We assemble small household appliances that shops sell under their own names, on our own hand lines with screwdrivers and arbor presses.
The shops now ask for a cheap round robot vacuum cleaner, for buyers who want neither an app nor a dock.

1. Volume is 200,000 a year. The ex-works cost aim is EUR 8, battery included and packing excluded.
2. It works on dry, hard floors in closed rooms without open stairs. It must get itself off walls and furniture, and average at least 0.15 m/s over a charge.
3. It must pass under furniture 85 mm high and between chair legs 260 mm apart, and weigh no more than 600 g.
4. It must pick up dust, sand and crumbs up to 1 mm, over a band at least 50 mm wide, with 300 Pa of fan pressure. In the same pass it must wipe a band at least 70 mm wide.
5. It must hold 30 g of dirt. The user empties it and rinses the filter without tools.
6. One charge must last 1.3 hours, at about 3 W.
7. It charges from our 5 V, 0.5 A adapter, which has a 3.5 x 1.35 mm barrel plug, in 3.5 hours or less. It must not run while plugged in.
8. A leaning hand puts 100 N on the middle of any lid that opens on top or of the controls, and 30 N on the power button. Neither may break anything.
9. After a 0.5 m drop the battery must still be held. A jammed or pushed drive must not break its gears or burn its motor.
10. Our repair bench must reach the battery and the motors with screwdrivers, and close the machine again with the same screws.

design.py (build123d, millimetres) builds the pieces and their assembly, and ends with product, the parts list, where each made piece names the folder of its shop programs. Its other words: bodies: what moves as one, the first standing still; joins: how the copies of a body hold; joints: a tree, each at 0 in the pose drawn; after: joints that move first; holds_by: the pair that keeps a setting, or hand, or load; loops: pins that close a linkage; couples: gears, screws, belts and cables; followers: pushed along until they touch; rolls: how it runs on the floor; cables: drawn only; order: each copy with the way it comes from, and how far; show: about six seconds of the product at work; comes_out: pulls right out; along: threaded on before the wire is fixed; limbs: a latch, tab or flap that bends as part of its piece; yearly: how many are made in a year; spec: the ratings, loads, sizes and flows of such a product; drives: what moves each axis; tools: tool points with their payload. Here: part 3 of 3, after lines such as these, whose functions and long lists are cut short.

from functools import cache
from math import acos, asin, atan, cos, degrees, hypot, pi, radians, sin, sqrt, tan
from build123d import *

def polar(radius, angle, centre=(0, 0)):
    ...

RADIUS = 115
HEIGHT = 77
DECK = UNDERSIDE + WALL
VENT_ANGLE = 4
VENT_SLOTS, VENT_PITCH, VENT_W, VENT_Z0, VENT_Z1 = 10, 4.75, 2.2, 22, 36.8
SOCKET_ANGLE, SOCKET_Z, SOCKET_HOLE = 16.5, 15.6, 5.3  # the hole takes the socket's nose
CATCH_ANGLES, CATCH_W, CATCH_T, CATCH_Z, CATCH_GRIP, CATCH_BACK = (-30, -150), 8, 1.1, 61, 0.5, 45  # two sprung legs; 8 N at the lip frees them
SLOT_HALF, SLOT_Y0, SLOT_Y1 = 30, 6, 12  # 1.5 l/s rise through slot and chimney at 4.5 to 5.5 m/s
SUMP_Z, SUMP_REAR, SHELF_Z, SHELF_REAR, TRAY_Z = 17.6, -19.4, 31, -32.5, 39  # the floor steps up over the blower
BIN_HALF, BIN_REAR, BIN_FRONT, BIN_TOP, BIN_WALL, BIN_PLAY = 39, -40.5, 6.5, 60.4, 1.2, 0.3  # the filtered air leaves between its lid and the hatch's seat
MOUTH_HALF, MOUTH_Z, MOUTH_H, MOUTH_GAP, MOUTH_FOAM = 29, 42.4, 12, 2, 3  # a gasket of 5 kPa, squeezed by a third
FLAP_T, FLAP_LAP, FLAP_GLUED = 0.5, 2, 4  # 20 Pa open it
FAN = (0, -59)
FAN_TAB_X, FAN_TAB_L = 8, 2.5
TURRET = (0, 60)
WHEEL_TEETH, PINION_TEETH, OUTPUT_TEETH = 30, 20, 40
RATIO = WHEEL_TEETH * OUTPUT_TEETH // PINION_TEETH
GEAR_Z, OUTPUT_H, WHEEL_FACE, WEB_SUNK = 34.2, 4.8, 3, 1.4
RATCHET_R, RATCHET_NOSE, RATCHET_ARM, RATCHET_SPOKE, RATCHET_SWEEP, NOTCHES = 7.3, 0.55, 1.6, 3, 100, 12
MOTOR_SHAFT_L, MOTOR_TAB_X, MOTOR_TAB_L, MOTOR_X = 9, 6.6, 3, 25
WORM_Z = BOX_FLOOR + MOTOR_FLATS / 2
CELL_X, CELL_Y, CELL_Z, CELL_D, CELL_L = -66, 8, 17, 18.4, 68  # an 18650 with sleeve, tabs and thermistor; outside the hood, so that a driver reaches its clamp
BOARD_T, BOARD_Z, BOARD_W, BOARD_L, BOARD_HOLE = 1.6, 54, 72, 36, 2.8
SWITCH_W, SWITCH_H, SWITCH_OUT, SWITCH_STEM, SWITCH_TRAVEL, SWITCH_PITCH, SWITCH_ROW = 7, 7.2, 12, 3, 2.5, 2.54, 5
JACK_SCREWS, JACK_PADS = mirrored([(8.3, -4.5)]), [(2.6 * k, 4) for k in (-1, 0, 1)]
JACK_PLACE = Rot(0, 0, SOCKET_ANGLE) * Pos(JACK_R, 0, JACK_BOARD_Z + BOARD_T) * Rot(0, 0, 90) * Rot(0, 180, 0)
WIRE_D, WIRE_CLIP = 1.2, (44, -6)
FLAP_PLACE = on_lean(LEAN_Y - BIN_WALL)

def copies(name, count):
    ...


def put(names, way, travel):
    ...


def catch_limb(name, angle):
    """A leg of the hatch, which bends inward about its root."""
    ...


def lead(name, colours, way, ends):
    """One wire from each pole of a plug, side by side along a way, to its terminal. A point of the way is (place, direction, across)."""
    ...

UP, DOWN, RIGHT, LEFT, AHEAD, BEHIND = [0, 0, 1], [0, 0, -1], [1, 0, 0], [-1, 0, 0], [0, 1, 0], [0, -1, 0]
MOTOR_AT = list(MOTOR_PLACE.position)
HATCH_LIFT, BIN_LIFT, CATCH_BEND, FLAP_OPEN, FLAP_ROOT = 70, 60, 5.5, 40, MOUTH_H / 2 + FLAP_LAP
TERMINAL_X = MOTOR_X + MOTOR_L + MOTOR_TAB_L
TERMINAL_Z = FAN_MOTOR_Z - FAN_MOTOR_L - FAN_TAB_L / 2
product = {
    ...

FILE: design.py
    "limbs": [
        catch_limb("right catch", CATCH_ANGLES[0]), catch_limb("left catch", CATCH_ANGLES[1]),
        {"name": "flap", "of": "Flap-1", "box": [[-BIN_HALF, -MOUTH_H, -1], [BIN_HALF, FLAP_ROOT, 1]],
         "at": list((FLAP_PLACE * Pos(0, FLAP_ROOT, FLAP_T / 2)).position), "axis": LEFT, "range": [0, FLAP_OPEN]},
    ],
    "loops": [{"between": ["spindle", "output gear"], "at": [*polar(RATCHET_R, 180 / OUTPUT_TEETH, TURRET), GEAR_Z + OUTPUT_H - 1.5], "axis": UP}],
    "followers": [{"joint": "switch", "between": ["Switch stem-1", "Button-1"], "toward": -1}],
    # The mitre pair is a differential: the spindle turns the axle, or the turret when the wheels are blocked.
    # Shafts, gears and the turret's neck are greased; the grease isn't drawn
    "couples": [
        {"follows": "worm wheel", "drive": "drive motor", "ratio": -1 / WHEEL_TEETH, "between": ["Worm wheel-1", "Worm-1"]},
        {"follows": "output gear", "drive": "worm wheel", "ratio": -PINION_TEETH / OUTPUT_TEETH, "between": ["Output gear-1", "Worm wheel-1"]},
        {"follows": "axle", "drive": "spindle", "ratio": 1, "between": ["Mitre gear-2", "Mitre gear-1"]},
    ],
    # Rated at the motors' shafts. Through 60:1 at 40%, the spindle gets 17 mN m rated and 53 at stall.
    # Rolling with the mop takes 9, the turret swivels at 13, and the ratchet slips at 40 either way.
    "drives": [
        {"joint": "drive motor", "by": ["Drive motor-1", "Drive motor shaft-1"], "rated": 0.0007, "peak": 0.0022, "speed": 660 * RATIO},
        {"joint": "impeller", "by": ["Fan motor-1", "Fan motor shaft-1"], "rated": 0.001, "peak": 0.004, "speed": 54000},
    ],
    "tools": [{"on": "Dust box-1", "at": [0, -8, SUMP_Z + 10], "payload_kg": 0.03}],
    "rolls": {"along": AHEAD, "wheels": [["axle", "Tyre-1"], ["right idler", "Idler-1"], ["left idler", "Idler-2"]], "driven_by": "axle"},
    # Rail VBUS: 5 V, 0.5 A, from the charging socket through the charge lead to the TP4056 and its two lamps.
    # Rail VBAT: 2.9 to 4.2 V, 0.8 A running and 2.3 A at start, from the cell through the cell lead and the FS312F's transistors,
    # which end the run at 2.9 V; the lead's third wire is the thermistor's.
    # Rail VMOT: VBAT behind the power transistor, which the button's switch works; it is the only stop. A plug in the socket opens that circuit too.
    # Drive motor: 0.2 A (0.6 stalled), from VMOT through fuse F1, which holds 0.25 A and trips in a jam, and the drive lead.
    # Fan motor: 0.6 A (1.7 stalled), through fuse F2 and the fan lead.
    "cables": [
        *lead("drive", ("black", "red"), [((50, 44, 56), (1, 0, -0.5), AHEAD), ((61, 47, 47), DOWN, AHEAD)],
              [[((TERMINAL_X, MOTOR_AT[1] + side * MOTOR_TAB_X, WORM_Z), LEFT)] for side in (-1, 1)]),
        *lead("charge", ("white", "red", "black"), [((52, 31, 47), (1, 0, -1.5), AHEAD), ((70, 29, 19), (1, 0, -1), AHEAD), ((86, 27, 11), RIGHT, AHEAD)],
              [[(tuple((JACK_PLACE * Pos(x, y, BOARD_T)).position), UP)] for x, y in JACK_PADS[::-1]]),
        *lead("fan", ("green", "yellow"), [((44.5, 20, 48), DOWN, AHEAD), ((44, 18, 19), (0, -0.3, -1), (-1, 0.3, 0)),
                                           ((*WIRE_CLIP, 10), BEHIND, LEFT), ((26, -40, 9.5), (-1, -1, 0), (-1, 1, 0))],
              [[((FAN_TAB_X, FAN[1] + 1, TERMINAL_Z), BEHIND)], [((0, FAN[1] + 11, TERMINAL_Z), (-1, -0.3, 0)), ((-FAN_TAB_X, FAN[1] + 1, TERMINAL_Z), BEHIND)]]),
        *lead("cell", ("red", "black", "white"), [((-52, 30, 50), (-1, -0.6, -1), (0.5, -1, 0)), ((CELL_X, CELL_Y - 5, 27), (0, -0.3, -1), RIGHT)],
              [[((CELL_X + 2 * k, CELL_Y, CELL_Z), AHEAD)] for k in (-1, 0, 1)]),
    ],
    "order": [
        {"put": ["Base-1"]},
        *[step for k in (1, 2) for step in (
            {"group": f"idler {k}", "steps": [{"put": [f"Idler-{k}"]}, put(f"Idler pin-{k}", RIGHT, 16)]}, put(f"@idler {k}", DOWN, 25))],
        put("Floor lip-1", UP, 20), put("Clamp bar-1", UP, 15), put(copies("Bar screw", 3), UP, 15), put("Slot gasket-1", UP, 15),
        {"group": "drive", "steps": [
            {"put": ["Turret upper-1"]},
            {"group": "spindle", "steps": [{"put": ["Spindle-1"]}, put("Mitre gear-1", UP, 28)]}, put("@spindle", DOWN, 35),
            # the ratchet is pressed on while the spindle's head can still stand on an anvil
            put("Gearbox-1", UP, 25), put("Output gear-1", UP, 15), put("Slip ratchet-1", UP, 15),
            {"group": "wheel set", "steps": [
                {"put": ["Axle-1"]}, put("Mitre gear-2", RIGHT, 14),
                put("Drive wheel-1", RIGHT, 8), put("Drive wheel-2", LEFT, 8), put("Tyre-1", RIGHT, 8), put("Tyre-2", LEFT, 8)]},
            put("@wheel set", DOWN, 20), put("Turret lower-1", DOWN, 20), put(copies("Turret screw", 2), DOWN, 20),
            put("Gear pin-1", UP, 15), put("Worm wheel-1", UP, 15),
            {"group": "motor", "steps": [{"put": ["Drive motor-1", "Drive motor shaft-1"]}, put("Worm-1", LEFT, 10)]}, put("@motor", UP, 22),
            put("Gearbox lid-1", UP, 15), put(copies("Lid screw", 4), UP, 15)]},
        put("@drive", UP, 50), put(copies("Gearbox screw", 4), UP, 25),
        {"group": "socket", "steps": [{"put": ["Socket board-1"]}, put("Charging socket-1", DOWN, 6)]},
        {"put": ["@socket"], "path": [[*polar(-3, SOCKET_ANGLE), 0], [0, 0, 22]]}, put(copies("Socket screw", 2), UP, 15),
        {"group": "blower", "steps": [
            {"put": ["Scroll-1"]}, put(["Fan motor-1", "Fan motor shaft-1"], DOWN, 20), put(copies("Motor screw", 2), UP, 10),
            put("Impeller-1", UP, 20)]},
        put("@blower", UP, 45), put("Blower cover-1", UP, 25), put(copies("Blower screw", 5), UP, 25), put("Inlet gasket-1", UP, 15),
        {"group": "clamp", "steps": [{"put": ["Cell clamp-1"]}, put("Cell pad-1", DOWN, 12)]},
        put("Cell-1", UP, 45), put("@clamp", UP, 35), put(copies("Cell screw", 2), UP, 35),
        {"group": "tray", "steps": [{"put": ["Dust tray-1"]}, {"put": ["Mouth gasket-1"], "path": [[0, -12, 2], [0, 0, 22]]}]}, put("@tray", UP, 50),
        {"group": "board", "steps": [
            {"put": ["Main board-1"]}, put(["Power switch-1", "Switch stem-1"], UP, 6), put(copies("Header", 2) + copies("Wide header", 2), UP, 6)]},
        put("@board", UP, 12), put(copies("Board screw", 2), UP, 15), put([*copies("Plug", 2), "Wide plug-2"], RIGHT, 8), put("Wide plug-1", LEFT, 8),
        {"group": "hood", "steps": [
            {"put": ["Chamber hood-1"]}, put("Lamp lens-1", UP, 18), put("Button-1", UP, 20), put("Control panel-1", UP, 18),
            put(copies("Panel screw", 2), DOWN, 15)]},
        put("@hood", UP, 25), put(copies("Chamber screw", 4) + copies("Apron screw", 2), UP, 30),
        {"group": "shell", "steps": [
            {"put": ["Shell-1"]}, put("Top cover-1", UP, 10), put("Front cover-1", UP, 20), put(copies("Cover screw", 6), DOWN, 20)]},
        put("@shell", UP, 70), put(copies("Shell screw", 6), DOWN, 35),
        {"group": "filter", "steps": [{"put": ["Filter frame-1"]}, put("Filter-1", DOWN, 15)]},
        {"group": "box", "steps": [{"put": ["Dust box-1"]}, {"put": ["Flap-1"], "path": [[0, -8, 1], [0, 0, 30]]}, put("@filter", UP, 15)]},
        put("@box", UP, BIN_LIFT), put("Hatch-1", UP, 20), put([*copies("Hook tape", 2), "Mop cushion-1"], DOWN, 10),
        {"group": "mop", "steps": [{"put": ["Mop pad-1"]}, put(copies("Loop tape", 2), UP, 5), put("Mop strip-1", DOWN, 5)]}, put("@mop", DOWN, 10),
    ],
    "show": [
        {"move": {"button": SWITCH_TRAVEL}, "seconds": 0.4}, {"move": {"button": 1.5, "flap": FLAP_OPEN}, "seconds": 0.2}, {"light": True, "seconds": 0.2},
        {"move": {"drive motor": 1080 * RATIO, "swivel": 0, "impeller": 5400}, "seconds": 1.8, "steady": True},
        {"move": {"drive motor": 1260 * RATIO, "swivel": 180, "impeller": 7200}, "seconds": 0.6, "steady": True},
        {"move": {"button": SWITCH_TRAVEL}, "seconds": 0.2}, {"move": {"button": 0, "flap": 0}, "seconds": 0.2}, {"light": False, "seconds": 0.1},
        {"move": {"right catch": CATCH_BEND, "left catch": CATCH_BEND}, "seconds": 0.1}, {"move": {"hatch": HATCH_LIFT}, "seconds": 0.5},
        {"move": {"dust box": BIN_LIFT}, "seconds": 0.7}, {"move": {"dust box": 0}, "seconds": 0.5},
        {"move": {"hatch": 0}, "seconds": 0.5}, {"move": {"right catch": 0, "left catch": 0}, "seconds": 0.1},
    ],
    "spec": {"size": [2 * RADIUS, 2 * RADIUS, HEIGHT], "grams": 500,
             "volts": 3.7, "watts": 3, "run_hours": 1.3,
             "loads": [{"on": "Hatch-1", "newtons": 100, "way": DOWN}, {"on": "Control panel-1", "newtons": 100, "way": DOWN},
                       {"on": "Button-1", "newtons": 30, "way": DOWN}, {"joint": "spindle", "newton_metres": 0.04}],
             "flows": [{"of": "air", "bar": 0.003, "in": [0, SLOT_Y1 - 2.5, DECK - 1], "out": [*polar(RADIUS - 12, VENT_ANGLE), VENT_Z1 - 6],
                        "open": {"flap": FLAP_OPEN}, "bore": 5}]},
}
